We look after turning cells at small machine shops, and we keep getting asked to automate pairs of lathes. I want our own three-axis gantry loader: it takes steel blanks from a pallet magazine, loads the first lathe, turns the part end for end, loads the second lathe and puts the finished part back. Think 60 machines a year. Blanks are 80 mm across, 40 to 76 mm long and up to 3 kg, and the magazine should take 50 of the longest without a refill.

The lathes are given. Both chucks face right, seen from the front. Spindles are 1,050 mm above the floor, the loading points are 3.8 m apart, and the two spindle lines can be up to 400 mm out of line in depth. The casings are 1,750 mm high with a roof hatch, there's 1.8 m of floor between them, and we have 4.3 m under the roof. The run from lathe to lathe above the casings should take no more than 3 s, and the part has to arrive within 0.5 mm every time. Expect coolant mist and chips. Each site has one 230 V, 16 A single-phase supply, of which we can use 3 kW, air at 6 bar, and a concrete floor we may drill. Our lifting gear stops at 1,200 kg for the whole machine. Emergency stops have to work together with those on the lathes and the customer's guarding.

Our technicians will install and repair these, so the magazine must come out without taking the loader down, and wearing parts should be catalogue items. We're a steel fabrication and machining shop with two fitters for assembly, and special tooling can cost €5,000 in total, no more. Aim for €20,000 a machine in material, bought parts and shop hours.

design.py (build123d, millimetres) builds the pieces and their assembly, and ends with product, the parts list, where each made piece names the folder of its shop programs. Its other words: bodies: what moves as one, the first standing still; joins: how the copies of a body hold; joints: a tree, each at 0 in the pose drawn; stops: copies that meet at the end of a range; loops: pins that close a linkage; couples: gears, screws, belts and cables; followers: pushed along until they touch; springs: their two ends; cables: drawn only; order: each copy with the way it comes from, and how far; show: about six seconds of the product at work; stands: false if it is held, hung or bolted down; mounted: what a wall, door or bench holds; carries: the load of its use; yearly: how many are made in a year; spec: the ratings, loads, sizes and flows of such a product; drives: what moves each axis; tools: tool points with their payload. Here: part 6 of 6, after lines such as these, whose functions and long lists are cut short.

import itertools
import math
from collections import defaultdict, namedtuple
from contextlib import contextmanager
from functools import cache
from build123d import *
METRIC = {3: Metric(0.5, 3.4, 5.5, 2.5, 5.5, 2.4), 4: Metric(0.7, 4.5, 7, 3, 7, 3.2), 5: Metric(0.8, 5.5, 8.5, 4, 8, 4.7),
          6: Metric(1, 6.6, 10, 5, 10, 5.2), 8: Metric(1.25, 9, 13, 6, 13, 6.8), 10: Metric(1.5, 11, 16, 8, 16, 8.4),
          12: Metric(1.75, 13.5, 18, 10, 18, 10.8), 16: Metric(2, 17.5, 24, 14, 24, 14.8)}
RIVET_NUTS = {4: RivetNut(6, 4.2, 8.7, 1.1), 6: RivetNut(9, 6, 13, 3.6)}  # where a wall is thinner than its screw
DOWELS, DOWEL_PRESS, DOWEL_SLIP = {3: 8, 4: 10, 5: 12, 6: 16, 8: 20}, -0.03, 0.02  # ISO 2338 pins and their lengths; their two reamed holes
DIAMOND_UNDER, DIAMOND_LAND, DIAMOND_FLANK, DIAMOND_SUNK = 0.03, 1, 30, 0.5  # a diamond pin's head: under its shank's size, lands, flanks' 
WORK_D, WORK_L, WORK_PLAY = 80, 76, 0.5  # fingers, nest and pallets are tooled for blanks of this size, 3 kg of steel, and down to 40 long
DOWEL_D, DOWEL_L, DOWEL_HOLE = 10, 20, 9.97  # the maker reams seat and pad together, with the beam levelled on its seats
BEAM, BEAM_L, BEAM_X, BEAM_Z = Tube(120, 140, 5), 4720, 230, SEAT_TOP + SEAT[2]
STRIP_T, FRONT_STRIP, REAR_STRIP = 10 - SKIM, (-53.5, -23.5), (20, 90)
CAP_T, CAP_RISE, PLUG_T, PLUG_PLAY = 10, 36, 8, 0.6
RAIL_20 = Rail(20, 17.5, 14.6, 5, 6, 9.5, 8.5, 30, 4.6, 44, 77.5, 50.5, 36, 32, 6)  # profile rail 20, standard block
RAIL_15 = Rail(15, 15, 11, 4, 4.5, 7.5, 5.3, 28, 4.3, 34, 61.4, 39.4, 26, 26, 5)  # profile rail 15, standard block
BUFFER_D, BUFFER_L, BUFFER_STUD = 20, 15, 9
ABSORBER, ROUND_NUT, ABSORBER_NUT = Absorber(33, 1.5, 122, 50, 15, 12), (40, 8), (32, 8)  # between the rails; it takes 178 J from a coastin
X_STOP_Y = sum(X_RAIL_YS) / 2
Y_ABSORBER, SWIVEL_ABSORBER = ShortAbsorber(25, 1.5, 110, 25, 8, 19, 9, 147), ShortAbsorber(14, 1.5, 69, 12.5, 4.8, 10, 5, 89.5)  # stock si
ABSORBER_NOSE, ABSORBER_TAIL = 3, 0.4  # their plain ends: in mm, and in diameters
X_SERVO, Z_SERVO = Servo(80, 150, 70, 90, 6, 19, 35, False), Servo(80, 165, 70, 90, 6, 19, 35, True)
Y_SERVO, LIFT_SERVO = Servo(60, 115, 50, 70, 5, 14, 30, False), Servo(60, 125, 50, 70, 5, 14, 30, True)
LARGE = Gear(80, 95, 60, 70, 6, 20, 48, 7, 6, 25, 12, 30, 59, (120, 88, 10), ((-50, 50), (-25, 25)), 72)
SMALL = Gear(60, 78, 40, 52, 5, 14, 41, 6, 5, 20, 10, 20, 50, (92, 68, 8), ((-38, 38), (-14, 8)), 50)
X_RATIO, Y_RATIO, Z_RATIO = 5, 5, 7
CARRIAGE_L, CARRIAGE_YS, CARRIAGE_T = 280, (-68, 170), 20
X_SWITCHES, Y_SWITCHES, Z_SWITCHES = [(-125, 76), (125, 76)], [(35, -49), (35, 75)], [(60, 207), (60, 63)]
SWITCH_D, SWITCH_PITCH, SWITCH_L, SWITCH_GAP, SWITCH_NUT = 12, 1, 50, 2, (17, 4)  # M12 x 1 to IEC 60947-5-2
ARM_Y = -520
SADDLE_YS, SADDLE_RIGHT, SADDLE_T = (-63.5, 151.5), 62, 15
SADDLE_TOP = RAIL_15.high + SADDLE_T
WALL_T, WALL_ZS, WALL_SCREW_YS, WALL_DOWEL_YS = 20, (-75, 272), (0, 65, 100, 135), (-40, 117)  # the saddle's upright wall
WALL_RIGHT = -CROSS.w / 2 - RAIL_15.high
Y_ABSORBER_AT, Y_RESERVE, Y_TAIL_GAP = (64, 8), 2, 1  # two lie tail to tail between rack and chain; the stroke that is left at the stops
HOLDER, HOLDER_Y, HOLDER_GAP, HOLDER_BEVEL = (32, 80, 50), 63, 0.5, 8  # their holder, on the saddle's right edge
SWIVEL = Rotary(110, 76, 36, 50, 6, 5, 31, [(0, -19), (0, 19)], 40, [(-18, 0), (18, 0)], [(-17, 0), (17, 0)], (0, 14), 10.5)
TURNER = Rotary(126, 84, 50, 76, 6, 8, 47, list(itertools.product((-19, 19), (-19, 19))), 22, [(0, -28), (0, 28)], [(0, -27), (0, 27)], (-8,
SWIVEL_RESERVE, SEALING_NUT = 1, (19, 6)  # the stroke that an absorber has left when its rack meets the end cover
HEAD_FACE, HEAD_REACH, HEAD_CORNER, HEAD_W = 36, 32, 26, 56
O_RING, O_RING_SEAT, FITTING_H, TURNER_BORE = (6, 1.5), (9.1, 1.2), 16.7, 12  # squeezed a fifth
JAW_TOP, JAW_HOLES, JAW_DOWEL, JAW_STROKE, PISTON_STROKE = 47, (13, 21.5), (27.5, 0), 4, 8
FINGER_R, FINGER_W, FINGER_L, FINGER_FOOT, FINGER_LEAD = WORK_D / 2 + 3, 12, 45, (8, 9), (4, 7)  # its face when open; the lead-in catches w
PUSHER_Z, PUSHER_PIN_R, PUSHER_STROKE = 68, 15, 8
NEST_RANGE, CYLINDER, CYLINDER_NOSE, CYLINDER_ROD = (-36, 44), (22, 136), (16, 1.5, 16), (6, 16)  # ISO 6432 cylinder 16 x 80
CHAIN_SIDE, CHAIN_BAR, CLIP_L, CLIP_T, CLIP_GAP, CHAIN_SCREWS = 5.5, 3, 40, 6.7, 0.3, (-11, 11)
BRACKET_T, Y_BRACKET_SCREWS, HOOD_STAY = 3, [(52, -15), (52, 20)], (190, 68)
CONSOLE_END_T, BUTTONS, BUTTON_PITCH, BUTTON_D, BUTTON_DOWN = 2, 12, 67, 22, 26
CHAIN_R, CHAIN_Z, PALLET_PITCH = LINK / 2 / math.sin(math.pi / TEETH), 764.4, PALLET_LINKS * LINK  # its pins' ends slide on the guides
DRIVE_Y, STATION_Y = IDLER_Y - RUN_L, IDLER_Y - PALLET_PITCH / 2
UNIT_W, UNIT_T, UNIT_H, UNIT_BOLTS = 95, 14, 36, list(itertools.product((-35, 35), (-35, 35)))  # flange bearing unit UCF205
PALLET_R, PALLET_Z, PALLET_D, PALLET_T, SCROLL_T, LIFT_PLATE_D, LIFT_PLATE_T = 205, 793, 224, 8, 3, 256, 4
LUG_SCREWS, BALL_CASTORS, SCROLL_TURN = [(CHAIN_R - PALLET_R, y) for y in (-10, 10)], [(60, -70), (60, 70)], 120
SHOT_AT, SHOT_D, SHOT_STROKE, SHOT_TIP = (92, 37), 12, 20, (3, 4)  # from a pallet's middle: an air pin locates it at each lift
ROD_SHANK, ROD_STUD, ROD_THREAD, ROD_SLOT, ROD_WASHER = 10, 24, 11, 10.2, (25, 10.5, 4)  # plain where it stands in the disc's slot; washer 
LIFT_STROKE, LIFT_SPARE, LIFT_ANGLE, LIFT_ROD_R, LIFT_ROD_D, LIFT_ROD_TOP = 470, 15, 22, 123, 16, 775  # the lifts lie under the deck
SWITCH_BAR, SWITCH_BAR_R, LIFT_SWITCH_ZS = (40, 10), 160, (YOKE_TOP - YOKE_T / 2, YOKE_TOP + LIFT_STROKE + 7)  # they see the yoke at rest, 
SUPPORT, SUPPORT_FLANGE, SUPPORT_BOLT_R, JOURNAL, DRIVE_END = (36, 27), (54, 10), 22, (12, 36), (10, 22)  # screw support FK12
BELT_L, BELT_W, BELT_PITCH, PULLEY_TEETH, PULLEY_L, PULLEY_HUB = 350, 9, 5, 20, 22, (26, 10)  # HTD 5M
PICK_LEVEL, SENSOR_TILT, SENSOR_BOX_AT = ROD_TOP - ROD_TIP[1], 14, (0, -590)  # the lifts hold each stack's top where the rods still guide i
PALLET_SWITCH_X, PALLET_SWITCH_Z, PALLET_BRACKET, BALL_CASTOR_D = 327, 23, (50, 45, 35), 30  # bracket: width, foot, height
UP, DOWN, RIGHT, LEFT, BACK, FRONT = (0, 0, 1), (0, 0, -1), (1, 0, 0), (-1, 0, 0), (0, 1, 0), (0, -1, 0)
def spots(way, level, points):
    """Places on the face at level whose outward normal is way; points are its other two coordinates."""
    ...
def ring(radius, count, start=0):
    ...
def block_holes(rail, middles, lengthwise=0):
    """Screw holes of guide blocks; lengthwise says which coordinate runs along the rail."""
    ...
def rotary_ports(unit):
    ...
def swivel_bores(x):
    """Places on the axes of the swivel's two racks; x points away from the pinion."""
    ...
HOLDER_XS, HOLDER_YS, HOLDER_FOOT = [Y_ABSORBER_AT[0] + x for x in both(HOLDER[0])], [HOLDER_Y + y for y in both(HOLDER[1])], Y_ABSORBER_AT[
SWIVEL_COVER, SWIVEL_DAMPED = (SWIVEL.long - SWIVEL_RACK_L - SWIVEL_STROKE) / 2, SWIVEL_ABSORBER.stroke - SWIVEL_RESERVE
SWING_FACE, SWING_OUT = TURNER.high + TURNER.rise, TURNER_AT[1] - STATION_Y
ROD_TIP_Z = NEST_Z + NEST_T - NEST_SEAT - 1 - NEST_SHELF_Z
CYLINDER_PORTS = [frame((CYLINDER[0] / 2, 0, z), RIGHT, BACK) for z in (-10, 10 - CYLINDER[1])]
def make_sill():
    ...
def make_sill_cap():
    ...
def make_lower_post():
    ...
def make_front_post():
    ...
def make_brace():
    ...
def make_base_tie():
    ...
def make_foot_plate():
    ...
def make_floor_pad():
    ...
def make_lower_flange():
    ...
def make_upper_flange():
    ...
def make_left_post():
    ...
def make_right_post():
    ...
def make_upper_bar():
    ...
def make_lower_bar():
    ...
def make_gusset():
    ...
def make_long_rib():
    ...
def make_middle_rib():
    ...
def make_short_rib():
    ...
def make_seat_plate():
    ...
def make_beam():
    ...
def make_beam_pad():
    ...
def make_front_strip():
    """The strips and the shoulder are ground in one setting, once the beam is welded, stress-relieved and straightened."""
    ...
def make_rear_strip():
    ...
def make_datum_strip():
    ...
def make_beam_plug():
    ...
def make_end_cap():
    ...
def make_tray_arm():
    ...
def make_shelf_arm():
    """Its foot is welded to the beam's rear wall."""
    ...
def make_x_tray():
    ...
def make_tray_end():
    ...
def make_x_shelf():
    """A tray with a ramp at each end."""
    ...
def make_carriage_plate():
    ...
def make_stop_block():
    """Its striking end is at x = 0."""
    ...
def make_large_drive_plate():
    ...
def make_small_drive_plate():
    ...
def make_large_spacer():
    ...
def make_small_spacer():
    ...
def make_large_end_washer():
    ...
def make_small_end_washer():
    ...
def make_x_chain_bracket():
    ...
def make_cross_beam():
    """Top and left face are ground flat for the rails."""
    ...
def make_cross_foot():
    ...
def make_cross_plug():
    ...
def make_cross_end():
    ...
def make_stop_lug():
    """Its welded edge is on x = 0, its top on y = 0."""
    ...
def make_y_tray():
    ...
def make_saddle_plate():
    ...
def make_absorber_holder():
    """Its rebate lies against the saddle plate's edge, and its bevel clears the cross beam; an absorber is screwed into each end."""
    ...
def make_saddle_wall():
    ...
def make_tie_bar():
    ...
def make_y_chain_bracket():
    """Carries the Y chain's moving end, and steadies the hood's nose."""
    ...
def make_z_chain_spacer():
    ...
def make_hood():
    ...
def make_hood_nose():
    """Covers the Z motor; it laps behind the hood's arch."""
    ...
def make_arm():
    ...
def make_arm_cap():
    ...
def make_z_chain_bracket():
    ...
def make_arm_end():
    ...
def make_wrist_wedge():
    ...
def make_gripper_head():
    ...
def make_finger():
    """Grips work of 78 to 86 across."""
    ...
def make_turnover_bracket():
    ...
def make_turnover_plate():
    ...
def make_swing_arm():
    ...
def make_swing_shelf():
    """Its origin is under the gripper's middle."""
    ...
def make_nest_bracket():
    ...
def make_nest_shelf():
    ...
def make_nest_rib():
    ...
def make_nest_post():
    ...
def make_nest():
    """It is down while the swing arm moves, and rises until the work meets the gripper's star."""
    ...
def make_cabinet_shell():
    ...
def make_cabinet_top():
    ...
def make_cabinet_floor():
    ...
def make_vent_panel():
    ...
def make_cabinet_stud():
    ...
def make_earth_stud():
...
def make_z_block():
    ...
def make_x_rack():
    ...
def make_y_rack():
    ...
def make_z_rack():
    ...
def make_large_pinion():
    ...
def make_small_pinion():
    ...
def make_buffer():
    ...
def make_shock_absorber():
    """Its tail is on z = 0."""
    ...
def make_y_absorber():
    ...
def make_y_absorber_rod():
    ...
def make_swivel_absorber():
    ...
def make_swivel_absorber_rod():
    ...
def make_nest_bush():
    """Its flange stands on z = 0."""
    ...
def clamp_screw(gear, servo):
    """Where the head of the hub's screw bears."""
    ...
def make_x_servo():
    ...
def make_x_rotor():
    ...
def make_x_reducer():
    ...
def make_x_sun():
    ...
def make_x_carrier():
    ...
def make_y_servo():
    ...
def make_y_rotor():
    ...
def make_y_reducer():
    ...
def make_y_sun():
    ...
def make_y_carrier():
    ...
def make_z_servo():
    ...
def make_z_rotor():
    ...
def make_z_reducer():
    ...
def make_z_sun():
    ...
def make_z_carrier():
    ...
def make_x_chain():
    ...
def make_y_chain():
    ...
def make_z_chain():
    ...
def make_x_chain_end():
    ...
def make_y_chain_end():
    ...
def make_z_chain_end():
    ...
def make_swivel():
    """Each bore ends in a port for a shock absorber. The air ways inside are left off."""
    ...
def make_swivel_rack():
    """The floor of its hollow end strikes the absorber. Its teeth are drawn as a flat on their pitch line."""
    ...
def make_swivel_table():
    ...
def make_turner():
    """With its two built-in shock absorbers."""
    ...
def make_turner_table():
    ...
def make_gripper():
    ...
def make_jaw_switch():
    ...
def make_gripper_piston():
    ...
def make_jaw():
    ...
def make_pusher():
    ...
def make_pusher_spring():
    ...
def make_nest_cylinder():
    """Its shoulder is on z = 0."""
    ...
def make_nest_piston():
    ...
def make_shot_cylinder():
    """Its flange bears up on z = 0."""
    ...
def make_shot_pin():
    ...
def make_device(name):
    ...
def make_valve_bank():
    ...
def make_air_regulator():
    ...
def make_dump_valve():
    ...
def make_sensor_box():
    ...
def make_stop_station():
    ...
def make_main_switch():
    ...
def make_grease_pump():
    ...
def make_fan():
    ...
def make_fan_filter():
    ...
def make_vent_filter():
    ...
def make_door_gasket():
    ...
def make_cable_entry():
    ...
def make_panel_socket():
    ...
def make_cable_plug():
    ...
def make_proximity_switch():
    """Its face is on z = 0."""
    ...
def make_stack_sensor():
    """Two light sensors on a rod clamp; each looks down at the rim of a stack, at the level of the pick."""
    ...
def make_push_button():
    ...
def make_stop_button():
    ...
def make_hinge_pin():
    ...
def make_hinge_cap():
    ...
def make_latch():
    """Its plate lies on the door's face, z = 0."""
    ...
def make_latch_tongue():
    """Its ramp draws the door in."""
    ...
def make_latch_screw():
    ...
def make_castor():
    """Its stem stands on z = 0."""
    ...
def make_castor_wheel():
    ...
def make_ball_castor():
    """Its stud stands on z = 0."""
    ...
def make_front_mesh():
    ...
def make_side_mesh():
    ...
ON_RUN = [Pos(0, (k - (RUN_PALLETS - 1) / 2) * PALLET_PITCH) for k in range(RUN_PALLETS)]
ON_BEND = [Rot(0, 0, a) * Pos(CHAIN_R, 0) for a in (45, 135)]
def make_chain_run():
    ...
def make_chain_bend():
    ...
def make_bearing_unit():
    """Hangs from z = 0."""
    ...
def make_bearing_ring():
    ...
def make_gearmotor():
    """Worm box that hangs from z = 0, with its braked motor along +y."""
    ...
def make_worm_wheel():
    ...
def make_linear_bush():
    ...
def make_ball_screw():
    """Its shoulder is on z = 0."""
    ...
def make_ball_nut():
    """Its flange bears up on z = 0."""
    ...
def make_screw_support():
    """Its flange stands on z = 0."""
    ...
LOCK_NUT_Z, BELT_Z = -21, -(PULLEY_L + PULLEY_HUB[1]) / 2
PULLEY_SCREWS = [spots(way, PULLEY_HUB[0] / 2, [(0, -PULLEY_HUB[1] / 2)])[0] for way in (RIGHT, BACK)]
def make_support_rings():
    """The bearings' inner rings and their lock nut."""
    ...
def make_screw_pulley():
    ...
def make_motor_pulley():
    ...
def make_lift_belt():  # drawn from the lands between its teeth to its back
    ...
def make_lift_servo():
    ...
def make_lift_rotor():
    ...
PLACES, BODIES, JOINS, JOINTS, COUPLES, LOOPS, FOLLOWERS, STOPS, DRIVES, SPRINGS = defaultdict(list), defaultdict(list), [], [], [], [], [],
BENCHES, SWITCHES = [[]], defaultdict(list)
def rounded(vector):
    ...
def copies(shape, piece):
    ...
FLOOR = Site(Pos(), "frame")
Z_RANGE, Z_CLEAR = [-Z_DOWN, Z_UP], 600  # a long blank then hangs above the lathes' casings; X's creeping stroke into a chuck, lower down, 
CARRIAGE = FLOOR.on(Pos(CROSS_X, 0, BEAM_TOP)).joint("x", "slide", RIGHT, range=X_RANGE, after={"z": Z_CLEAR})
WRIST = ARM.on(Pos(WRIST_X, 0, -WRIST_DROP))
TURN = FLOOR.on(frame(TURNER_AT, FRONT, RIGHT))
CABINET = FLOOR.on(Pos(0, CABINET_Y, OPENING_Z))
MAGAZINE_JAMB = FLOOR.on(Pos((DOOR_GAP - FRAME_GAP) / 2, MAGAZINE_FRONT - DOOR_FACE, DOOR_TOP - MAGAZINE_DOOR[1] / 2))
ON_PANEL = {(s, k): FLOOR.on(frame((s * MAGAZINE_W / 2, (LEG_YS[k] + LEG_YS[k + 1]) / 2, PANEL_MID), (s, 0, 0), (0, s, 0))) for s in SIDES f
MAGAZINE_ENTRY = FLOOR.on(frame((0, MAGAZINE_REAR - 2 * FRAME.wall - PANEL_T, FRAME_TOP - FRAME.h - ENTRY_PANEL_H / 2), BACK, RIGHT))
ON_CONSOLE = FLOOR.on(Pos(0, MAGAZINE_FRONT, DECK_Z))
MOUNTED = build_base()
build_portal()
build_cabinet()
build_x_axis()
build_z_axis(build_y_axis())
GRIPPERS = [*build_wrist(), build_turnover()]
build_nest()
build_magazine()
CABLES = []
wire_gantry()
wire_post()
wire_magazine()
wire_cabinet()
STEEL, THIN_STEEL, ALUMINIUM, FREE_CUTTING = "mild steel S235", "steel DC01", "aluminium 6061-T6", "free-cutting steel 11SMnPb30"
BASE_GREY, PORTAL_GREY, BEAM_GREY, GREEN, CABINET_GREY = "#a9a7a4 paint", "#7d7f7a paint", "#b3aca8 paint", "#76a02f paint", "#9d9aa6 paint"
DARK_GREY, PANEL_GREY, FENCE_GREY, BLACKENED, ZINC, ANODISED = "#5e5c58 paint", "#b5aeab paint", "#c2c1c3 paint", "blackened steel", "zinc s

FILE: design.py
MADE = [
    (STEEL, BASE_GREY, ["Base tie", "Sill", "Sill cap", "Lower post", "Front post", "Brace", "Lower flange", "Foot plate"]),
    (STEEL, PORTAL_GREY, ["Lower bar", "Upper bar", "Left post", "Right post", "Upper flange", "Seat plate", "Gusset", "Long rib", "Middle rib", "Short rib",
                          "Cross beam", "Cross foot", "Cross plug", "Cross end"]),
    (STEEL, BEAM_GREY, ["Beam", "Beam pad", "Beam plug", "Front strip", "Rear strip", "Datum strip", "Tray arm", "Shelf arm"]),
    (STEEL, GREEN, ["End cap", "Arm cap"]),
    (STEEL, DARK_GREY, ["Deck", "Leg", "Rear leg", "Front rail", "Rear rail", "Cross rail", "Console rail", "Tie rail", "Tapped pad", "Track bend", "Track strip", "Console strap", "Latch keeper",
                        "Jack block", "Nip cover"]),
    (STEEL, FENCE_GREY, ["Fence bar", "Fence side", "Fence end", "Fence post", "Fence rail", "Fence mullion", "Fence foot"]),
    (STEEL, ZINC, ["X chain bracket", "Y chain bracket", "Z chain bracket", "Switch bracket", "Bearing sleeve", "Turnover bracket", "Nest bracket", "Nest shelf", "Nest rib",
                   "Motor mount", "Nip spacer", "Switch bar"]),
    (STEEL, BLACKENED, ["Stop block", "Tie bar", "Pallet", "Scroll disc", "Lift plate"]),
    (THIN_STEEL, GREEN, ["Hood", "Hood nose", "Y tray"]),
    (THIN_STEEL, BEAM_GREY, ["X tray", "Tray end", "X shelf"]),
    (THIN_STEEL, CABINET_GREY, ["Cabinet shell", "Cabinet floor", "Cabinet top", "Vent panel", "Cabinet door"]),
    (THIN_STEEL, PANEL_GREY, ["Front panel", "Rear panel", "End panel", "Magazine door", "Centre cover"]),
    (THIN_STEEL, DARK_GREY, ["Console", "Console end", "Stop panel", "Entry panel"]),
    ("aluminium 5052-H32", "aluminium", ["Mounting plate"]),
    (STEEL, CABINET_GREY, ["Cabinet stud", "Earth stud", "Door frame"]),
    (FREE_CUTTING, ZINC, ["Floor pad", "Hanger", "Sensor foot"]),
    ("steel C45", ZINC, ["Sensor post"]),
    (FREE_CUTTING, BLACKENED, ["Large spacer", "Small spacer", "Large end washer", "Small end washer"]),
    ("steel C45", BLACKENED, ["Finger", "Sprocket shaft", "Pallet rod"]),
    ("hardened shaft steel", "steel", ["Lift rod", "Nest post"]),
    (ALUMINIUM, ANODISED, ["Carriage plate", "Large drive plate", "Small drive plate", "Saddle plate", "Saddle wall", "Z chain spacer", "Wrist wedge", "Gripper head", "Turnover plate", "Swing arm", "Swing shelf",
                           "Nest", "Lift base", "Yoke"]),
    (ALUMINIUM, "#4a4a48 paint", ["Arm end"]),
    ("aluminium 6063-T6", GREEN, ["Arm"]),
    ("FR4", "green plastic", ["Interface board"]),
    (STEEL, PORTAL_GREY, ["Stop lug"]),
    (STEEL, BLACKENED, ["Absorber holder"])]
STANDARDS = {"Screw": "ISO4762", "Button screw": "ISO7380", "Flat screw": "ISO10642", "Set screw": "ISO4026", "Bolt": "ISO4017", "Nut": "ISO4032", "Thin nut": "ISO4035",
             "Washer": "ISO7089", "Dowel pin": "ISO2338"}


def threads(m, depth, places, male=False, pitch=None):
    return [{"male": male, "d": m, "pitch": pitch or METRIC[m].pitch, "from": rounded(p.position), "to": rounded((p * Pos(0, 0, -depth)).position)} for p in places]


def unit(name, finish, material=None, **parts):
    """The pieces of one bought unit: grams, or grams and threads."""
    entries = {}
    for piece, value in parts.items():
        grams, tapped = value if isinstance(value, tuple) else (value, [])
        entries[piece.replace("_", " ")] = {"bought": name, "finish": finish, "grams": grams, **{k: v for k, v in (("material", material), ("threads", tapped)) if v}}
    return entries


def block_threads(rail):
    return threads(rail.screw, rail.deep, spots(UP, rail.high, block_holes(rail, [(0, 0)])))


def reducer_parts(axis, gear, servo, ratio, grams):
    case = threads(gear.screw, 12, spots(DOWN, 0, ring(gear.circle / 2, 4, 45))) + threads(servo.screw, 14, spots(UP, gear.long, ring(servo.circle / 2, 4, 45)))
    end = threads(gear.screw, 16, spots(DOWN, -gear.shaft_l, [(0, 0)]))
    return unit(f"planetary reducer {gear.d}, {ratio}:1, for the {axis} axis", "aluminium",
                **{f"{axis}_reducer": (grams[0], case), f"{axis}_carrier": (grams[1], end), f"{axis}_sun": (grams[2], threads(5, 12, [clamp_screw(gear, servo) * Pos(0, 0, -4.5)]))})


def absorber_parts(piece, size, rating, finish, grams):
    thread = threads(size.d, size.body - ABSORBER_NOSE - ABSORBER_TAIL * size.d, [Pos(0, 0, size.body - ABSORBER_NOSE)], male=True, pitch=size.pitch)
    return unit(f"hydraulic shock absorber M{size.d}x{size.pitch}, stroke {size.stroke}, {rating}", finish, **{piece: (grams[0], thread), f"{piece} rod": grams[1]})


CLIP_THREADS = threads(5, CLIP_T, spots(UP, 0, [(v, 0) for v in CHAIN_SCREWS]))
MIDDLE = [Pos()]
BOUGHT = {
    **unit("profile rail 20 x 4680, butt-joined", "#4c4d4f paint", X_rail=10300),
    **unit("profile rail 15 x 840", "steel", Y_rail=1220),
    **unit("profile rail 15 x 1560", "steel", Z_rail=2260),
    **unit("ball guide block 20, standard", "steel", X_block=(300, block_threads(RAIL_20))),
    **unit("ball guide block 15, standard", "steel", Y_block=(180, block_threads(RAIL_15)), Z_block=(180, block_threads(RAIL_15))),
    **unit("helical rack module 2, 24 x 24 x 4450, butt-joined, hardened", BLACKENED, X_rack=18100),
    **unit("helical rack module 2, 24 x 24 x 630, hardened", BLACKENED, Y_rack=2560),
    **unit("helical rack module 2, 24 x 24 x 1270, hardened", BLACKENED, Z_rack=5170),
    **unit("helical pinion module 2, 30 teeth, bore 20, hardened", BLACKENED, Large_pinion=600),
    **unit("helical pinion module 2, 20 teeth, bore 14, hardened", BLACKENED, Small_pinion=250),
    **unit("parallel key DIN 6885 A 6x6x25", "steel", Large_key=7),
    **unit("parallel key DIN 6885 A 5x5x20", "steel", Small_key=4),
    **unit("parallel key DIN 6885 A 8x7x63", "steel", Shaft_key=27),
    **unit("polyurethane buffer 20 x 15, stud M6", "black rubber", Buffer=(9, threads(6, BUFFER_STUD, MIDDLE, male=True))),
    **unit("hydraulic shock absorber M33x1.5, stroke 50, 310 J", BLACKENED,
           Shock_absorber=(680, threads(ABSORBER.d, ABSORBER.body, [Pos(0, 0, ABSORBER.body)], male=True, pitch=ABSORBER.pitch))),
    **unit("slotted round lock nut M33x1.5, 40 across", BLACKENED, Round_nut=(24, threads(ABSORBER.d, ROUND_NUT[1], [Pos(0, 0, ROUND_NUT[1])], pitch=ABSORBER.pitch))),
    **unit("lock nut M25x1.5", BLACKENED, Absorber_nut=(25, threads(Y_ABSORBER.d, ABSORBER_NUT[1], [Pos(0, 0, ABSORBER_NUT[1])], pitch=Y_ABSORBER.pitch))),
    **absorber_parts("Y absorber", Y_ABSORBER, "136 J, with return spring", BLACKENED, (289, 40.5)),
    **absorber_parts("Swivel absorber", SWIVEL_ABSORBER, "20 J, with return spring, low-speed grade for air chambers", "steel", (57, 7.2)),
    **unit("sealing lock nut M14x1.5", "steel", Sealing_nut=(8, threads(SWIVEL_ABSORBER.d, SEALING_NUT[1], [Pos(0, 0, SEALING_NUT[1])], pitch=SWIVEL_ABSORBER.pitch))),
    **unit("AC servo motor 80, 230 V 1000 W, 3.2 N m, absolute encoder", "black paint", X_servo=2300, X_rotor=900),
    **unit("AC servo motor 60, 230 V 400 W, 1.27 N m, absolute encoder", "black paint", Y_servo=950, Y_rotor=350),
    **unit("AC servo motor 80, 230 V 750 W, 2.4 N m, 24 V brake, absolute encoder", "black paint", Z_servo=2500, Z_rotor=900),
    **unit("AC servo motor 60, 230 V 200 W, 0.64 N m, 24 V brake, absolute encoder", "black paint", Lift_servo=1050, Lift_rotor=300),
    **reducer_parts("X", LARGE, X_SERVO, X_RATIO, (1300, 600, 200)),
    **reducer_parts("Y", SMALL, Y_SERVO, Y_RATIO, (560, 250, 90)),
    **reducer_parts("Z", LARGE, Z_SERVO, Z_RATIO, (1300, 600, 200)),
    **unit("polyamide cable chain 25 x 76, R55, 75 links, with end brackets", "#77787a plastic", X_chain=2500, X_chain_end=(40, CLIP_THREADS)),
    **unit("polyamide cable chain 18 x 58, R55, 18 links, with end brackets", "#a4a5a8 plastic", Y_chain=400, Y_chain_end=(35, CLIP_THREADS)),
    **unit("polyamide cable chain 22 x 34, R52, 31 links, with end brackets", "#9b9ca0 plastic", Z_chain=550, Z_chain_end=(30, CLIP_THREADS)),
    **unit("pneumatic rotary actuator 180 degrees, 6 N m at 6 bar, with hardened rack and pinion, two absorber ports M14x1.5, reed switches, air passages and slip ring", "aluminium",
           Swivel=(590, threads(5, 5, rotary_ports(SWIVEL)) + threads(SWIVEL_ABSORBER.d, SWIVEL_COVER, swivel_bores(SWIVEL.long / 2), pitch=SWIVEL_ABSORBER.pitch)),
           Swivel_rack=180, Swivel_table=(200, threads(5, 10, spots(UP, SWIVEL.high + SWIVEL.rise, SWIVEL.holes)))),
    **unit("pneumatic rotary actuator 180 degrees, 10 N m at 6 bar, hollow table, with absorbers and reed switches", "aluminium",
           Turner=(1750, threads(5, 5, rotary_ports(TURNER))), Turner_table=(480, threads(5, 10, spots(UP, SWING_FACE, TURNER.holes)))),
    **unit("three-jaw gripper 56 with air cylinder and check valves, 4 mm a jaw, sprung pressure star, and 24 V switch for open, gripped and empty", "aluminium",
           Gripper=250, Gripper_piston=60, Jaw=(22, threads(4, 8, spots(UP, JAW_TOP, [(x, 0) for x in JAW_HOLES]))), Pusher=25, Pusher_spring=1, Jaw_switch=3),
    **unit("air cylinder ISO 6432, 16 x 80, with reed switches", "steel",
           Nest_cylinder=(130, threads(CYLINDER_NOSE[0], CYLINDER_NOSE[2], [Pos(0, 0, CYLINDER_NOSE[2])], male=True, pitch=CYLINDER_NOSE[1]) + threads(5, 5, CYLINDER_PORTS)),
           Nest_piston=(45, threads(*CYLINDER_ROD, [Pos(0, 0, ROD_TIP_Z)], male=True))),
    **unit("flanged sintered bronze bush 12 x 18 x 20", "bronze", "sintered bronze", Nest_bush=24),
    **unit("air cylinder 20 x 20 with guided, hardened locating pin 12, flange and reed switches", "aluminium", Shot_cylinder=210, Shot_pin=90),
    **unit("one-way flow control valve M5, meter-out, 4 mm tube", "nickel", Throttle=(9, threads(5, 4, MIDDLE, male=True))),
    **unit("servo drive 230 V 1 kW with safe torque off and built-in braking resistor", "#3b3d40 plastic", Servo_drive=1000),
    **unit("inverter 230 V 0.4 kW with safe torque off", "#3b3d40 plastic", Inverter=1100),
    **unit("motion controller 24 V, 8 axes, 48 inputs, 24 outputs", "#3b3d40 plastic", Controller=600),
    **unit("braking resistor 50 ohm 200 W", "aluminium", Braking_resistor=350),
    **unit("circuit breaker 230 V 16 A, two poles", "white plastic", Breaker=300),
    **unit("mains filter 230 V 20 A", "aluminium", Mains_filter=450),
    **unit("contactor 25 A, coil 24 V, with mirror contact", "grey plastic", Contactor=400),
    **unit("safety relay 24 V, four two-channel inputs, with instant and delayed contacts", "yellow plastic", Safety_relay=350),
    **unit("power supply 230 V to 24 V 10 A", "aluminium", Power_supply=900),
    **unit("terminal strip, 24 ways, with earth terminals", "grey plastic", Terminal_strip=300),
    **unit("bank of four bistable 5/2 solenoid valves 24 V 1 W, with sensor inputs", "aluminium", Valve_bank=420),
    **unit("air filter, regulator and shut-off valve G1/4, 6 bar", "aluminium", Air_regulator=450),
    **unit("safety dump and soft-start valve G1/4, solenoid 24 V 2 W, with pressure switch", "aluminium", Dump_valve=420),
    **unit("sensor distribution box 24 V, eight ports", "black plastic", Sensor_box=200),
    **unit("grease pump 24 V 5 W, 120 ml, with junction box", "grey plastic", Grease_pump=500),
    **unit("fan 120 x 25, 24 V 4 W", "black plastic", Fan=160),
    **unit("air filter mat G3 in a frame of magnet strip, 96 x 92", "grey plastic", "bonded ferrite magnet", Fan_filter=20),
    **unit("air filter mat G3 in a frame of magnet strip, 330 x 250", "grey plastic", "bonded ferrite magnet", Vent_filter=110),
    **unit("self-adhesive EPDM foam gasket 10 x 6", "black rubber", "foam", Door_gasket=25),
    **unit("keyed modular connector, 250 V 16 A, with signal and air modules: panel socket and latching plug", "#6d7073 paint", Panel_socket=70, Cable_plug=110),
    **unit("split cable entry plate with strain relief, eight cables to 8", "black plastic", Cable_entry=25),
    **unit("inductive proximity switch M12x1, 24 V", "steel", Proximity_switch=(25, threads(SWITCH_D, SWITCH_L, [Pos(0, 0, SWITCH_L)], male=True, pitch=SWITCH_PITCH))),

    **unit("lock nut M12x1", "steel", Switch_nut=(4, threads(SWITCH_D, SWITCH_NUT[1], [Pos(0, 0, SWITCH_NUT[1])], pitch=SWITCH_PITCH))),
    **unit("pair of light sensors 24 V on a rod clamp", "black plastic", Stack_sensor=(70, threads(5, 9, spots(FRONT, -15, [(0, 10)])))),
    **unit("push button 22, 24 V", "black plastic", Push_button=(20, threads(BUTTON_D, 14, MIDDLE, male=True, pitch=1))),
    **unit("emergency stop button 22, two break contacts, 24 V", "red plastic", Stop_button=(60, threads(BUTTON_D, 14, MIDDLE, male=True, pitch=1))),
    **unit("emergency stop button in a housing, two break contacts, 24 V", "yellow plastic", Stop_station=190),
    **unit("panel nut M22x1", "black plastic", Button_nut=(2, threads(BUTTON_D, 3, [Pos(0, 0, 3)], pitch=1))),
    **unit("lift-off weld-on hinge 50", "steel", Hinge_pin=25, Hinge_cap=22),
    **unit("quarter-turn latch with detent", "black plastic", Latch=30, Latch_tongue=25),
    **unit("low machine castor 50, nylon wheel, stem M10, 150 kg", ZINC, Castor=(150, threads(10, 15, [Pos(0, 0, 15)], male=True)), Castor_wheel=60),
    **unit("ball castor 22, stud M8", "steel", Ball_castor=(120, threads(8, PALLET_T - 0.2, [Pos(0, 0, PALLET_T - 0.2)], male=True))),
    **unit("welded steel wire mesh 4, 85 x 40, cut to 780 x 475", "#b9b52a paint", STEEL, Front_mesh=1270),
    **unit("welded steel wire mesh 4, 85 x 40, cut to 305 x 475", "#b9b52a paint", STEEL, Side_mesh=470),
    **unit("roller chain 12B-1, 210 links, with 14 pallet attachments", BLACKENED,
           Chain_run=(2000, threads(5, 9, [lug * Pos(0, y, PALLET_Z - CHAIN_Z) for lug in ON_RUN for _, y in LUG_SCREWS])),
           Chain_bend=(800, threads(5, 9, [lug * Pos(0, y, PALLET_Z - CHAIN_Z) for lug in ON_BEND for _, y in LUG_SCREWS]))),
    **unit("plate wheel for roller chain 12B-1, 60 teeth, with bore 25 and six holes 6.6", BLACKENED, Sprocket=8700),
    **unit("flat acetal wear strip 50 x 10, cut to 1200 and drilled", "white plastic", "acetal (POM)", Chain_guide=843),
    **unit("flat acetal wear strip 15 x 5, cut to 1200 and drilled", "white plastic", "acetal (POM)", Guide_side=126),
    **unit("flange bearing unit UCF205", "#3c5a78 paint", Bearing_unit=650, Bearing_ring=(150, threads(6, 4.5, spots(LEFT, -17, [(0, 5 - UNIT_H)])))),
    **unit("worm gear motor 63, 100:1, 230 V 0.37 kW, 24 V brake, hollow shaft 25", "#3c5a78 paint", Gearmotor=13000, Worm_wheel=1200),
    **unit("flanged linear ball bush LMF16", "steel", Linear_bush=120),
    **unit("ball screw 1605 x 608 with flanged nut", "steel", Ball_screw=880, Ball_nut=220),
    **unit("screw support bearing unit FK12, paired angular-contact ball bearings, with lock nut", BLACKENED, Screw_support=200, Support_rings=(50, threads(3, 4, spots(RIGHT, 10, [(0, LOCK_NUT_Z)])))),
    **unit("timing pulley HTD 5M, 20 teeth, 9 mm belt, bore 10", "aluminium", Screw_pulley=(32, threads(4, (PULLEY_HUB[0] - DRIVE_END[0]) / 2, PULLEY_SCREWS))),
    **unit("timing pulley HTD 5M, 20 teeth, 9 mm belt, bore 14", "aluminium", Motor_pulley=(28, threads(4, (PULLEY_HUB[0] - LIFT_SERVO.shaft) / 2, PULLEY_SCREWS))),
    **unit("endless toothed belt HTD 350-5M-9", "black rubber", "rubber", Lift_belt=11),
    **{f"Rivet nut M{m}": {"bought": f"blind rivet nut M{m}, reduced head, steel", "finish": ZINC, "grams": nut.grams, "threads": threads(m, nut.long - nut.neck, [Pos(0, 0, -nut.neck)])}
       for m, nut in RIVET_NUTS.items()},
    **unit("push-in pneumatic fitting M5, 4 mm tube, straight, 10 bar", "nickel", Push_in_fitting=(8, threads(5, 4, MIDDLE, male=True))),
    "O ring": {"bought": f"ORING {O_RING[0]}x{O_RING[1]}", "material": "rubber NBR", "finish": "black rubber"},
    **unit("enclosed main switch 230 V 20 A, two poles, lockable", "grey plastic", Main_switch=220),
    **unit("serrated lock washer DIN 6798 A 6.4", ZINC, Lock_washer=0.4),
    **unit("thick washer DIN 7349 10.5 x 25 x 4", BLACKENED, Rod_washer=13),
    **unit("ring terminal M6, 6 mm2, earth lug", "copper", Earth_lug=2),
    **unit("rubber grommet 12 x 5", "black rubber", "rubber", Grommet=1),
    **unit("nylon spacer 6 x 3.2 x 8", "white plastic", Board_spacer=0.2),
    **unit("concrete screw 12 x 120, hexagon head", ZINC, Floor_anchor=55),
    **{f"Diamond pin {d}x{DOWELS[d]}": {"bought": f"diamond locating pin {d} m6 x {DOWELS[d]}, head {d - DIAMOND_UNDER:g} h6, lands {DIAMOND_LAND}, hardened steel", "finish": "steel", "grams": grams}
       for d, grams in ((4, 0.8), (5, 1.4), (6, 2.7))},
    "Latch screw": {"bought": "TAPPING 2.9x9.5"},
    "Dowel": {"bought": f"ISO2338 {DOWEL_D}x{DOWEL_L}"}}
PIECES = {
    **{name: {"folder": name.lower().replace(" ", "_"), "material": material, "finish": finish} for material, finish, names in MADE for name in names},
    **{name: {"bought": f"{STANDARDS[kind]} {size}"} for name in PLACES for kind, _, size in [name.rpartition(" ")] if kind in STANDARDS and size[-1].isdigit()},
    **BOUGHT}
switch_threads = lambda depth, places: threads(SWITCH_D, depth, places, pitch=SWITCH_PITCH)
for name, planned in {"Pallet rod": threads(ROD_SHANK, ROD_THREAD, [Pos(0, 0, ROD_THREAD - ROD_STUD)], male=True),
                      "End cap": threads(ABSORBER.d, CAP_T, [Pos(X_STOP_Y, BEAM.h / 2 + STRIP_T + ABSORBER.line, CAP_T / 2)], pitch=ABSORBER.pitch),
                      "Carriage plate": switch_threads(CARRIAGE_T, spots(UP, RAIL_20.high + CARRIAGE_T, X_SWITCHES)),
                      "Saddle plate": switch_threads(SADDLE_T, spots(UP, SADDLE_TOP, Y_SWITCHES)),
                      "Absorber holder": threads(Y_ABSORBER.d, HOLDER[1], spots(BACK, HOLDER_YS[1], [Y_ABSORBER_AT]), pitch=Y_ABSORBER.pitch),
                      "Saddle wall": switch_threads(WALL_T, spots(RIGHT, WALL_RIGHT, Z_SWITCHES)),
                      "Switch bar": switch_threads(SWITCH_BAR[1], spots(RIGHT, 0, [(0, z) for z in LIFT_SWITCH_ZS])),
                      "Switch bracket": switch_threads(BRACKET_T, spots(LEFT, 0, [(0, PALLET_SWITCH_Z)]))}.items():
    PIECES[name]["threads"] = planned

AT_STACK, PICK_Z = {"x": -PALLET_R - WRIST.point()[0], "y": STATION_Y - ARM_Y}, PICK_LEVEL + HEAD_FACE + PUSHER_Z + 3 - WRIST.point()[2]
AT_LATHE, CHUCK_Z = {"x": 3600, "y": 0}, 1050 - WRIST.point()[2]
LAST_BLANK = PICK_LEVEL - WORK_L - LIFT_PLATE_T - LIFT_ROD_TOP
SHOW = [  # Z is shown going down faster than the controller lets it
    {"move": {"z": Z_CLEAR, "swivel": 0, "index": 0, "left pin": SHOT_STROKE, "right pin": SHOT_STROKE}, "seconds": 0.5},
    {"move": {**AT_STACK, "left lift": LAST_BLANK}, "seconds": 1.1},
    {"move": {"z": PICK_Z}, "seconds": 0.5},
    {"move": {"finished grip": 0, "raw grip": PISTON_STROKE}, "seconds": 0.2},
    {"move": {"z": Z_CLEAR, "nest": NEST_RANGE[0]}, "seconds": 0.5},
    {"move": {**AT_LATHE, "left lift": 0, "turnover": 180}, "seconds": 1.6},
    {"move": {"z": CHUCK_Z, "nest": NEST_RANGE[1], "left pin": 0, "right pin": 0}, "seconds": 0.8},
    {"move": {"swivel": 180, "index": -45}, "seconds": 0.7},
    {"move": {"raw grip": 0}, "seconds": 0.2},
    {"move": {"z": Z_CLEAR}, "seconds": 0.7}]

if __name__ == "__main__":
    assembly = Compound(children=[
        *copies(make_base_tie(), "Base tie"),  # Base tie
        *copies(make_sill(), "Sill"),  # Sill
        *copies(make_sill_cap(), "Sill cap"),  # Sill cap
        *copies(make_lower_post(), "Lower post"),  # Lower post
        *copies(make_front_post(), "Front post"),  # Front post
        *copies(make_brace(), "Brace"),  # Brace
        *copies(make_lower_flange(), "Lower flange"),  # Lower flange
        *copies(make_foot_plate(), "Foot plate"),  # Foot plate
        *copies(make_floor_pad(), "Floor pad"),  # Floor pad
        *copies(make_stop_station(), "Stop station"),  # Stop station
        *copies(make_floor_anchor(), "Floor anchor"),  # Floor anchor
        *copies(make_lower_bar(), "Lower bar"),  # Lower bar
        *copies(make_left_post(), "Left post"),  # Left post
        *copies(make_right_post(), "Right post"),  # Right post
        *copies(make_upper_bar(), "Upper bar"),  # Upper bar
        *copies(make_upper_flange(), "Upper flange"),  # Upper flange
        *copies(make_seat_plate(), "Seat plate"),  # Seat plate
        *copies(make_gusset(), "Gusset"),  # Gusset
        *copies(make_long_rib(), "Long rib"),  # Long rib
        *copies(make_middle_rib(), "Middle rib"),  # Middle rib
        *copies(make_short_rib(), "Short rib"),  # Short rib
        *copies(make_rivet_nut_m6(), "Rivet nut M6"),  # Rivet nut M6
        *copies(make_earth_stud(), "Earth stud"),  # Earth stud
        *copies(make_lock_washer(), "Lock washer"),  # Lock washer
        *copies(make_earth_lug(), "Earth lug"),  # Earth lug
        *copies(make_main_switch(), "Main switch"),  # Main switch
        *copies(make_cabinet_shell(), "Cabinet shell"),  # Cabinet shell
        *copies(make_cabinet_floor(), "Cabinet floor"),  # Cabinet floor
        *copies(make_cabinet_top(), "Cabinet top"),  # Cabinet top
        *copies(make_cabinet_stud(), "Cabinet stud"),  # Cabinet stud
        *copies(make_door_frame(), "Door frame"),  # Door frame
        *copies(make_door_gasket(), "Door gasket"),  # Door gasket
        *copies(make_hinge_pin(), "Hinge pin"),  # Hinge pin
        *copies(make_rivet_nut_m4(), "Rivet nut M4"),  # Rivet nut M4
        *copies(make_mounting_plate(), "Mounting plate"),  # Mounting plate
        *copies(make_device("Servo drive"), "Servo drive"),  # Servo drive
        *copies(make_device("Inverter"), "Inverter"),  # Inverter
        *copies(make_device("Controller"), "Controller"),  # Controller
        *copies(make_device("Braking resistor"), "Braking resistor"),  # Braking resistor
        *copies(make_device("Breaker"), "Breaker"),  # Breaker
        *copies(make_device("Mains filter"), "Mains filter"),  # Mains filter
        *copies(make_device("Contactor"), "Contactor"),  # Contactor
        *copies(make_device("Safety relay"), "Safety relay"),  # Safety relay
        *copies(make_device("Power supply"), "Power supply"),  # Power supply
        *copies(make_device("Terminal strip"), "Terminal strip"),  # Terminal strip
        *copies(make_board_spacer(), "Board spacer"),  # Board spacer
        *copies(make_interface_board(), "Interface board"),  # Interface board
        *copies(make_fan(), "Fan"),  # Fan
        *copies(make_fan_filter(), "Fan filter"),  # Fan filter
        *copies(make_vent_panel(), "Vent panel"),  # Vent panel
        *copies(make_vent_filter(), "Vent filter"),  # Vent filter
        *copies(make_cable_entry(), "Cable entry"),  # Cable entry
        *copies(make_cabinet_door(), "Cabinet door"),  # Cabinet door
        *copies(make_hinge_cap(), "Hinge cap"),  # Hinge cap
        *copies(make_latch_tongue(), "Latch tongue"),  # Latch tongue
        *copies(make_latch(), "Latch"),  # Latch
        *copies(make_latch_screw(), "Latch screw"),  # Latch screw
        *copies(make_beam(), "Beam"),  # Beam
        *copies(make_beam_pad(), "Beam pad"),  # Beam pad
        *copies(make_tray_arm(), "Tray arm"),  # Tray arm
        *copies(make_shelf_arm(), "Shelf arm"),  # Shelf arm
        *copies(make_front_strip(), "Front strip"),  # Front strip
        *copies(make_rear_strip(), "Rear strip"),  # Rear strip
        *copies(make_datum_strip(), "Datum strip"),  # Datum strip
        *copies(make_beam_plug(), "Beam plug"),  # Beam plug
        *copies(make_x_rail(), "X rail"),  # X rail
        *copies(make_x_rack(), "X rack"),  # X rack
        *copies(make_dowel(), "Dowel"),  # Dowel
        *copies(make_tray_end(), "Tray end"),  # Tray end
        *copies(make_x_shelf(), "X shelf"),  # X shelf
        *copies(make_x_tray(), "X tray"),  # X tray
        *copies(make_x_chain(), "X chain"),  # X chain
        *copies(make_x_block(), "X block"),  # X block
        *copies(make_carriage_plate(), "Carriage plate"),  # Carriage plate
        *copies(make_stop_block(), "Stop block"),  # Stop block
        *copies(make_end_cap(), "End cap"),  # End cap
        *copies(make_shock_absorber(), "Shock absorber"),  # Shock absorber
        *copies(make_round_nut(), "Round nut"),  # Round nut
        *copies(make_absorber_nut(), "Absorber nut"),  # Absorber nut
        *copies(make_x_chain_bracket(), "X chain bracket"),  # X chain bracket
        *copies(make_x_chain_end(), "X chain end"),  # X chain end
        *copies(make_proximity_switch(), "Proximity switch"),  # Proximity switch
        *copies(make_switch_nut(), "Switch nut"),  # Switch nut
        *copies(make_grease_pump(), "Grease pump"),  # Grease pump
        *copies(make_push_in_fitting(), "Push in fitting"),  # Push in fitting
        *copies(make_x_carrier(), "X carrier"),  # X carrier
        *copies(make_x_sun(), "X sun"),  # X sun
        *copies(make_x_reducer(), "X reducer"),  # X reducer
        *copies(make_large_drive_plate(), "Large drive plate"),  # Large drive plate
        *copies(make_large_spacer(), "Large spacer"),  # Large spacer
        *copies(make_large_key(), "Large key"),  # Large key
        *copies(make_large_pinion(), "Large pinion"),  # Large pinion
        *copies(make_large_end_washer(), "Large end washer"),  # Large end washer
        *copies(make_x_servo(), "X servo"),  # X servo
        *copies(make_x_rotor(), "X rotor"),  # X rotor
        *copies(make_cross_beam(), "Cross beam"),  # Cross beam
        *copies(make_cross_foot(), "Cross foot"),  # Cross foot
        *copies(make_cross_plug(), "Cross plug"),  # Cross plug
        *copies(make_stop_lug(), "Stop lug"),  # Stop lug
        *copies(make_y_rail(), "Y rail"),  # Y rail
        *copies(make_y_rack(), "Y rack"),  # Y rack
        *copies(make_buffer(), "Buffer"),  # Buffer
        *copies(make_y_tray(), "Y tray"),  # Y tray
        *copies(make_y_chain(), "Y chain"),  # Y chain
        *copies(make_y_block(), "Y block"),  # Y block
        *copies(make_saddle_plate(), "Saddle plate"),  # Saddle plate
        *copies(make_absorber_holder(), "Absorber holder"),  # Absorber holder
        *copies(make_y_absorber(), "Y absorber"),  # Y absorber
        *copies(make_y_absorber_rod(), "Y absorber rod"),  # Y absorber rod
        *copies(make_cross_end(), "Cross end"),  # Cross end
        *copies(make_y_chain_bracket(), "Y chain bracket"),  # Y chain bracket
        *copies(make_y_chain_end(), "Y chain end"),  # Y chain end
        *copies(make_saddle_wall(), "Saddle wall"),  # Saddle wall
        *copies(make_z_block(), "Z block"),  # Z block
        *copies(make_valve_bank(), "Valve bank"),  # Valve bank
        *copies(make_y_carrier(), "Y carrier"),  # Y carrier
        *copies(make_y_sun(), "Y sun"),  # Y sun
        *copies(make_y_reducer(), "Y reducer"),  # Y reducer
        *copies(make_small_drive_plate(), "Small drive plate"),  # Small drive plate
        *copies(make_small_spacer(), "Small spacer"),  # Small spacer
        *copies(make_small_key(), "Small key"),  # Small key
        *copies(make_small_pinion(), "Small pinion"),  # Small pinion
        *copies(make_small_end_washer(), "Small end washer"),  # Small end washer
        *copies(make_y_servo(), "Y servo"),  # Y servo
        *copies(make_y_rotor(), "Y rotor"),  # Y rotor
        *copies(make_arm(), "Arm"),  # Arm
        *copies(make_z_rail(), "Z rail"),  # Z rail
        *copies(make_z_rack(), "Z rack"),  # Z rack
        *copies(make_arm_cap(), "Arm cap"),  # Arm cap
        *copies(make_z_chain_bracket(), "Z chain bracket"),  # Z chain bracket
        *copies(make_z_chain_end(), "Z chain end"),  # Z chain end
        *copies(make_z_carrier(), "Z carrier"),  # Z carrier
        *copies(make_z_sun(), "Z sun"),  # Z sun
        *copies(make_z_reducer(), "Z reducer"),  # Z reducer
        *copies(make_z_servo(), "Z servo"),  # Z servo
        *copies(make_z_rotor(), "Z rotor"),  # Z rotor
        *copies(make_z_chain_spacer(), "Z chain spacer"),  # Z chain spacer
        *copies(make_z_chain(), "Z chain"),  # Z chain
        *copies(make_tie_bar(), "Tie bar"),  # Tie bar
        *copies(make_hood(), "Hood"),  # Hood
        *copies(make_hood_nose(), "Hood nose"),  # Hood nose
        *copies(make_arm_end(), "Arm end"),  # Arm end
        *copies(make_wrist_wedge(), "Wrist wedge"),  # Wrist wedge
        *copies(make_swivel(), "Swivel"),  # Swivel
        *copies(make_swivel_table(), "Swivel table"),  # Swivel table
        *copies(make_swivel_rack(), "Swivel rack"),  # Swivel rack
        *copies(make_swivel_absorber(), "Swivel absorber"),  # Swivel absorber
        *copies(make_swivel_absorber_rod(), "Swivel absorber rod"),  # Swivel absorber rod
        *copies(make_sealing_nut(), "Sealing nut"),  # Sealing nut
        *copies(make_throttle(), "Throttle"),  # Throttle
        *copies(make_o_ring(), "O ring"),  # O ring
        *copies(make_gripper_head(), "Gripper head"),  # Gripper head
        *copies(make_gripper(), "Gripper"),  # Gripper
        *copies(make_gripper_piston(), "Gripper piston"),  # Gripper piston
        *copies(make_jaw(), "Jaw"),  # Jaw
        *copies(make_pusher(), "Pusher"),  # Pusher
        *copies(make_jaw_switch(), "Jaw switch"),  # Jaw switch
        *copies(make_pusher_spring(), "Pusher spring"),  # Pusher spring
        *copies(make_finger(), "Finger"),  # Finger
        *copies(make_turnover_bracket(), "Turnover bracket"),  # Turnover bracket
        *copies(make_turnover_plate(), "Turnover plate"),  # Turnover plate
        *copies(make_turner(), "Turner"),  # Turner
        *copies(make_turner_table(), "Turner table"),  # Turner table
        *copies(make_swing_arm(), "Swing arm"),  # Swing arm
        *copies(make_swing_shelf(), "Swing shelf"),  # Swing shelf
        *copies(make_dump_valve(), "Dump valve"),  # Dump valve
        *copies(make_air_regulator(), "Air regulator"),  # Air regulator
        *copies(make_nest_bracket(), "Nest bracket"),  # Nest bracket
        *copies(make_nest_shelf(), "Nest shelf"),  # Nest shelf
        *copies(make_nest_rib(), "Nest rib"),  # Nest rib
        *copies(make_nest_bush(), "Nest bush"),  # Nest bush
        *copies(make_nest_cylinder(), "Nest cylinder"),  # Nest cylinder
        *copies(make_nest_piston(), "Nest piston"),  # Nest piston
        *copies(make_nest(), "Nest"),  # Nest
        *copies(make_nest_post(), "Nest post"),  # Nest post
        *copies(make_deck(), "Deck"),  # Deck
        *copies(make_leg(), "Leg"),  # Leg
        *copies(make_rear_leg(), "Rear leg"),  # Rear leg
        *copies(make_front_rail(), "Front rail"),  # Front rail
        *copies(make_rear_rail(), "Rear rail"),  # Rear rail
        *copies(make_console_rail(), "Console rail"),  # Console rail
        *copies(make_cross_rail(), "Cross rail"),  # Cross rail
        *copies(make_tie_rail(), "Tie rail"),  # Tie rail
        *copies(make_tapped_pad(), "Tapped pad"),  # Tapped pad
        *copies(make_track_bend(), "Track bend"),  # Track bend
        *copies(make_track_strip(), "Track strip"),  # Track strip
        *copies(make_entry_panel(), "Entry panel"),  # Entry panel
        *copies(make_jack_block(), "Jack block"),  # Jack block
        *copies(make_switch_bar(), "Switch bar"),  # Switch bar
        *copies(make_latch_keeper(), "Latch keeper"),  # Latch keeper
        *copies(make_castor(), "Castor"),  # Castor
        *copies(make_castor_wheel(), "Castor wheel"),  # Castor wheel
        *copies(make_magazine_door(), "Magazine door"),  # Magazine door
        *copies(make_console(), "Console"),  # Console
        *copies(make_console_strap(), "Console strap"),  # Console strap
        *copies(make_console_end(), "Console end"),  # Console end
        *copies(make_stop_panel(), "Stop panel"),  # Stop panel
        *copies(make_stop_button(), "Stop button"),  # Stop button
        *copies(make_button_nut(), "Button nut"),  # Button nut
        *copies(make_push_button(), "Push button"),  # Push button
        *copies(make_shot_cylinder(), "Shot cylinder"),  # Shot cylinder
        *copies(make_shot_pin(), "Shot pin"),  # Shot pin
        *copies(make_linear_bush(), "Linear bush"),  # Linear bush
        *copies(make_ball_screw(), "Ball screw"),  # Ball screw
        *copies(make_ball_nut(), "Ball nut"),  # Ball nut
        *copies(make_yoke(), "Yoke"),  # Yoke
        *copies(make_lift_rod(), "Lift rod"),  # Lift rod
        *copies(make_lift_base(), "Lift base"),  # Lift base
        *copies(make_screw_support(), "Screw support"),  # Screw support
        *copies(make_support_rings(), "Support rings"),  # Support rings
        *copies(make_hanger(), "Hanger"),  # Hanger
        *copies(make_motor_mount(), "Motor mount"),  # Motor mount
        *copies(make_lift_servo(), "Lift servo"),  # Lift servo
        *copies(make_lift_rotor(), "Lift rotor"),  # Lift rotor
        *copies(make_motor_pulley(), "Motor pulley"),  # Motor pulley
        *copies(make_screw_pulley(), "Screw pulley"),  # Screw pulley
        *copies(make_lift_belt(), "Lift belt"),  # Lift belt
        *copies(make_chain_guide(), "Chain guide"),  # Chain guide
        *copies(make_guide_side(), "Guide side"),  # Guide side
        *copies(make_bearing_unit(), "Bearing unit"),  # Bearing unit
        *copies(make_bearing_ring(), "Bearing ring"),  # Bearing ring
        *copies(make_bearing_sleeve(), "Bearing sleeve"),  # Bearing sleeve
        *copies(make_sprocket_shaft(), "Sprocket shaft"),  # Sprocket shaft
        *copies(make_shaft_key(), "Shaft key"),  # Shaft key
        *copies(make_gearmotor(), "Gearmotor"),  # Gearmotor
        *copies(make_worm_wheel(), "Worm wheel"),  # Worm wheel
        *copies(make_sprocket(), "Sprocket"),  # Sprocket
        *copies(make_chain_run(), "Chain run"),  # Chain run
        *copies(make_chain_bend(), "Chain bend"),  # Chain bend
        *copies(make_nip_spacer(), "Nip spacer"),  # Nip spacer
        *copies(make_nip_cover(), "Nip cover"),  # Nip cover
        *copies(make_pallet(), "Pallet"),  # Pallet
        *copies(make_ball_castor(), "Ball castor"),  # Ball castor
        *copies(make_scroll_disc(), "Scroll disc"),  # Scroll disc
        *copies(make_rod_washer(), "Rod washer"),  # Rod washer
        *copies(make_pallet_rod(), "Pallet rod"),  # Pallet rod
        *copies(make_lift_plate(), "Lift plate"),  # Lift plate
        *copies(make_switch_bracket(), "Switch bracket"),  # Switch bracket
        *copies(make_centre_cover(), "Centre cover"),  # Centre cover
        *copies(make_sensor_box(), "Sensor box"),  # Sensor box
        *copies(make_grommet(), "Grommet"),  # Grommet
        *copies(make_sensor_foot(), "Sensor foot"),  # Sensor foot
        *copies(make_sensor_post(), "Sensor post"),  # Sensor post
        *copies(make_stack_sensor(), "Stack sensor"),  # Stack sensor
        *copies(make_fence_bar(), "Fence bar"),  # Fence bar
        *copies(make_fence_side(), "Fence side"),  # Fence side
        *copies(make_fence_end(), "Fence end"),  # Fence end
        *copies(make_fence_post(), "Fence post"),  # Fence post

        *copies(make_fence_foot(), "Fence foot"),  # Fence foot
        *copies(make_fence_rail(), "Fence rail"),  # Fence rail
        *copies(make_fence_mullion(), "Fence mullion"),  # Fence mullion
        *copies(make_side_mesh(), "Side mesh"),  # Side mesh
        *copies(make_front_mesh(), "Front mesh"),  # Front mesh
        *copies(make_front_panel(), "Front panel"),  # Front panel
        *copies(make_rear_panel(), "Rear panel"),  # Rear panel
        *copies(make_end_panel(), "End panel"),  # End panel
        *copies(make_panel_socket(), "Panel socket"),  # Panel socket
        *copies(make_cable_plug(), "Cable plug"),  # Cable plug
        *copies(make_bolt(8, 60), "Bolt M8x60"),  # Bolt M8x60
        *copies(make_bolt(10, 100), "Bolt M10x100"),  # Bolt M10x100
        *copies(make_bolt(16, 70), "Bolt M16x70"),  # Bolt M16x70
        *copies(make_button_screw(4, 12), "Button screw M4x12"),  # Button screw M4x12
        *copies(make_button_screw(5, 8), "Button screw M5x8"),  # Button screw M5x8
        *copies(make_button_screw(5, 10), "Button screw M5x10"),  # Button screw M5x10
        *copies(make_diamond_pin(4), "Diamond pin 4x10"),  # Diamond pin 4x10
        *copies(make_diamond_pin(5), "Diamond pin 5x12"),  # Diamond pin 5x12
        *copies(make_diamond_pin(6), "Diamond pin 6x16"),  # Diamond pin 6x16
        *copies(make_dowel_pin(3), "Dowel pin 3x8"),  # Dowel pin 3x8
        *copies(make_dowel_pin(4), "Dowel pin 4x10"),  # Dowel pin 4x10
        *copies(make_dowel_pin(5), "Dowel pin 5x12"),  # Dowel pin 5x12
        *copies(make_dowel_pin(6), "Dowel pin 6x16"),  # Dowel pin 6x16
        *copies(make_dowel_pin(8), "Dowel pin 8x20"),  # Dowel pin 8x20
        *copies(make_flat_screw(5, 16), "Flat screw M5x16"),  # Flat screw M5x16
        *copies(make_nut(5), "Nut M5"),  # Nut M5
        *copies(make_nut(6), "Nut M6"),  # Nut M6
        *copies(make_nut(8), "Nut M8"),  # Nut M8
        *copies(make_nut(10), "Nut M10"),  # Nut M10
        *copies(make_nut(16), "Nut M16"),  # Nut M16
        *copies(make_screw(3, 16), "Screw M3x16"),  # Screw M3x16
        *copies(make_screw(4, 8), "Screw M4x8"),  # Screw M4x8
        *copies(make_screw(4, 10), "Screw M4x10"),  # Screw M4x10
        *copies(make_screw(4, 12), "Screw M4x12"),  # Screw M4x12
        *copies(make_screw(4, 16), "Screw M4x16"),  # Screw M4x16
        *copies(make_screw(4, 20), "Screw M4x20"),  # Screw M4x20
        *copies(make_screw(4, 35), "Screw M4x35"),  # Screw M4x35
        *copies(make_screw(4, 50), "Screw M4x50"),  # Screw M4x50
        *copies(make_screw(5, 8), "Screw M5x8"),  # Screw M5x8
        *copies(make_screw(5, 10), "Screw M5x10"),  # Screw M5x10
        *copies(make_screw(5, 12), "Screw M5x12"),  # Screw M5x12
        *copies(make_screw(5, 16), "Screw M5x16"),  # Screw M5x16
        *copies(make_screw(5, 20), "Screw M5x20"),  # Screw M5x20
        *copies(make_screw(5, 35), "Screw M5x35"),  # Screw M5x35
        *copies(make_screw(5, 45), "Screw M5x45"),  # Screw M5x45
        *copies(make_screw(5, 50), "Screw M5x50"),  # Screw M5x50
        *copies(make_screw(6, 12), "Screw M6x12"),  # Screw M6x12
        *copies(make_screw(6, 16), "Screw M6x16"),  # Screw M6x16
        *copies(make_screw(6, 20), "Screw M6x20"),  # Screw M6x20
        *copies(make_screw(6, 25), "Screw M6x25"),  # Screw M6x25
        *copies(make_screw(8, 20), "Screw M8x20"),  # Screw M8x20
        *copies(make_screw(8, 25), "Screw M8x25"),  # Screw M8x25
        *copies(make_screw(8, 30), "Screw M8x30"),  # Screw M8x30
        *copies(make_screw(8, 50), "Screw M8x50"),  # Screw M8x50
        *copies(make_screw(10, 20), "Screw M10x20"),  # Screw M10x20
        *copies(make_screw(10, 25), "Screw M10x25"),  # Screw M10x25
        *copies(make_screw(12, 25), "Screw M12x25"),  # Screw M12x25
        *copies(make_screw(16, 30), "Screw M16x30"),  # Screw M16x30
        *copies(make_set_screw(3, 4), "Set screw M3x4"),  # Set screw M3x4
        *copies(make_set_screw(4, 6), "Set screw M4x6"),  # Set screw M4x6
        *copies(make_set_screw(4, 8), "Set screw M4x8"),  # Set screw M4x8
        *copies(make_set_screw(5, 10), "Set screw M5x10"),  # Set screw M5x10
        *copies(make_set_screw(6, 6), "Set screw M6x6"),  # Set screw M6x6
        *copies(make_set_screw(6, 16), "Set screw M6x16"),  # Set screw M6x16
        *copies(make_set_screw(8, 12), "Set screw M8x12"),  # Set screw M8x12
        *copies(make_thin_nut(10), "Thin nut M10"),  # Thin nut M10
        *copies(make_washer(10), "Washer M10"),  # Washer M10
    ])

product = {
    "name": "Three-axis gantry loader with pallet magazine",
    "yearly": 60,
    "pieces": PIECES,
    "bodies": {**BODIES, "frame": []},
    "joins": JOINS,
    "joints": JOINTS,
    "stops": STOPS,
    "loops": LOOPS,
    "couples": COUPLES,
    "followers": FOLLOWERS,
    "springs": SPRINGS,
    "drives": DRIVES,
    "tools": [{"on": name, "at": site.point(0, 0, JAW_TOP + FINGER_L), "payload_kg": 3} for name, site in GRIPPERS],
    "carries": [{"on": ["Arm end-1"], "newtons": 150}, {"on": ["Lift plate-1"], "newtons": 245}],
    # Rails
    #   230 V 16 A      mains cable, main switch, terminal strip, breaker, filter; through the contactor to five servo drives and the inverter; 3 x 1.5 mm2 throughout
    #   earth           the mains cable's earth core ends on the strip's earth terminals; from there to mounting plate, cabinet, door, portal and magazine,
    #                   and as a core of every 230 V cable to each drive and motor
    #   24 V 10 A       power supply, terminal strip: controller, safety relay, valves, sensors, buttons, grease pump, fan
    #   24 V 3.15 A     the same supply through the safety relay and the interface board's fuse: brakes
    #   air, 6 bar      regulator and dump valve on the right-hand post: one bank of valves there, one on the saddle
    # Emergency stop
    #   inputs          the console's button, a station behind each post, and the chain of the lathes' buttons and the cell's guard; two channels each
    #   at once         input 48 of the controller, which brakes all axes with their peak force, but Z downward with its rated force (X stands in 0.13 s)
    #   after 0.3 s     safe torque off on the five drives and the inverter; the brakes' rail, the contactor and the dump valve drop.
    #                   The contactor's mirror contact is read back before a reset; check valves keep the grippers shut
    # Loads
    #   X servo, 1 kW, 16 A peak        servo drive 1; power cable 7 and encoder cable 6 through the X chain
    #   Y servo, 400 W, 8 A peak        servo drive 2; power and encoder cables through the X and Y chains
    #   Z servo, 750 W, 13 A peak       servo drive 3 with the large braking resistor; power and encoder cables through the X and Y chains
    #   lift servos, 200 W, 5 A peak    servo drives 4 and 5; power and encoder cables to the magazine's two plugs
    #   gear motor, 0.37 kW, 3 A peak   inverter; power cable 7 to the magazine's first plug
    #   brakes                          outputs 16 to 19, interface board J3 (gear motor, 0.8 A), J4 and J5 (lifts, 0.3 A), J6 (Z, 0.5 A); a pair in each motor's power cable
    #   swivel, two grippers            saddle's valves, on outputs 1 to 6; cable 7 and hose 8 through the X and Y chains, six hoses 4 through the Z chain
    #   turner, gripper, nest, pins     post's valves, on outputs 7 to 14; cable 6, eight hoses 4
    #   Y and Z switches, two each      inputs 1 to 4, through the saddle's valve bank and its cable
    #   wrist's switches                inputs 5 to 10: two for the swivel, two for each gripper through its slip ring; lead 4 through the Z chain
    #   turner, gripper, nest, air      inputs 11 to 17: two switches each, and the pressure switch; through the post's valve bank and its cable
    #   X switches, grease pump         inputs 18 and 19, output 15; cable 6 through the X chain to the pump's junction box
    #   magazine's sensors              inputs 20 to 30: two stack sensors, pallet switch, two switches for each lift and each pin; sensor box, cable 6 to the second plug
    #   twelve buttons                  inputs 31 to 42; cable 7 through the second plug to the console
    #   two lathes                      door, chuck and cycle signals on the controller's field bus; two cables 6 to the floor
    #   fan                             terminal strip; two leads 2
    # Cables of several cores are drawn as one, and the ties along their runs are left off
    "cables": CABLES,
    "order": BENCHES[0],
    "show": SHOW,
    "stands": False,
    "mounted": MOUNTED,
    "spec": {"grams": 979000, "volts": 230, "watts": 3000},
}
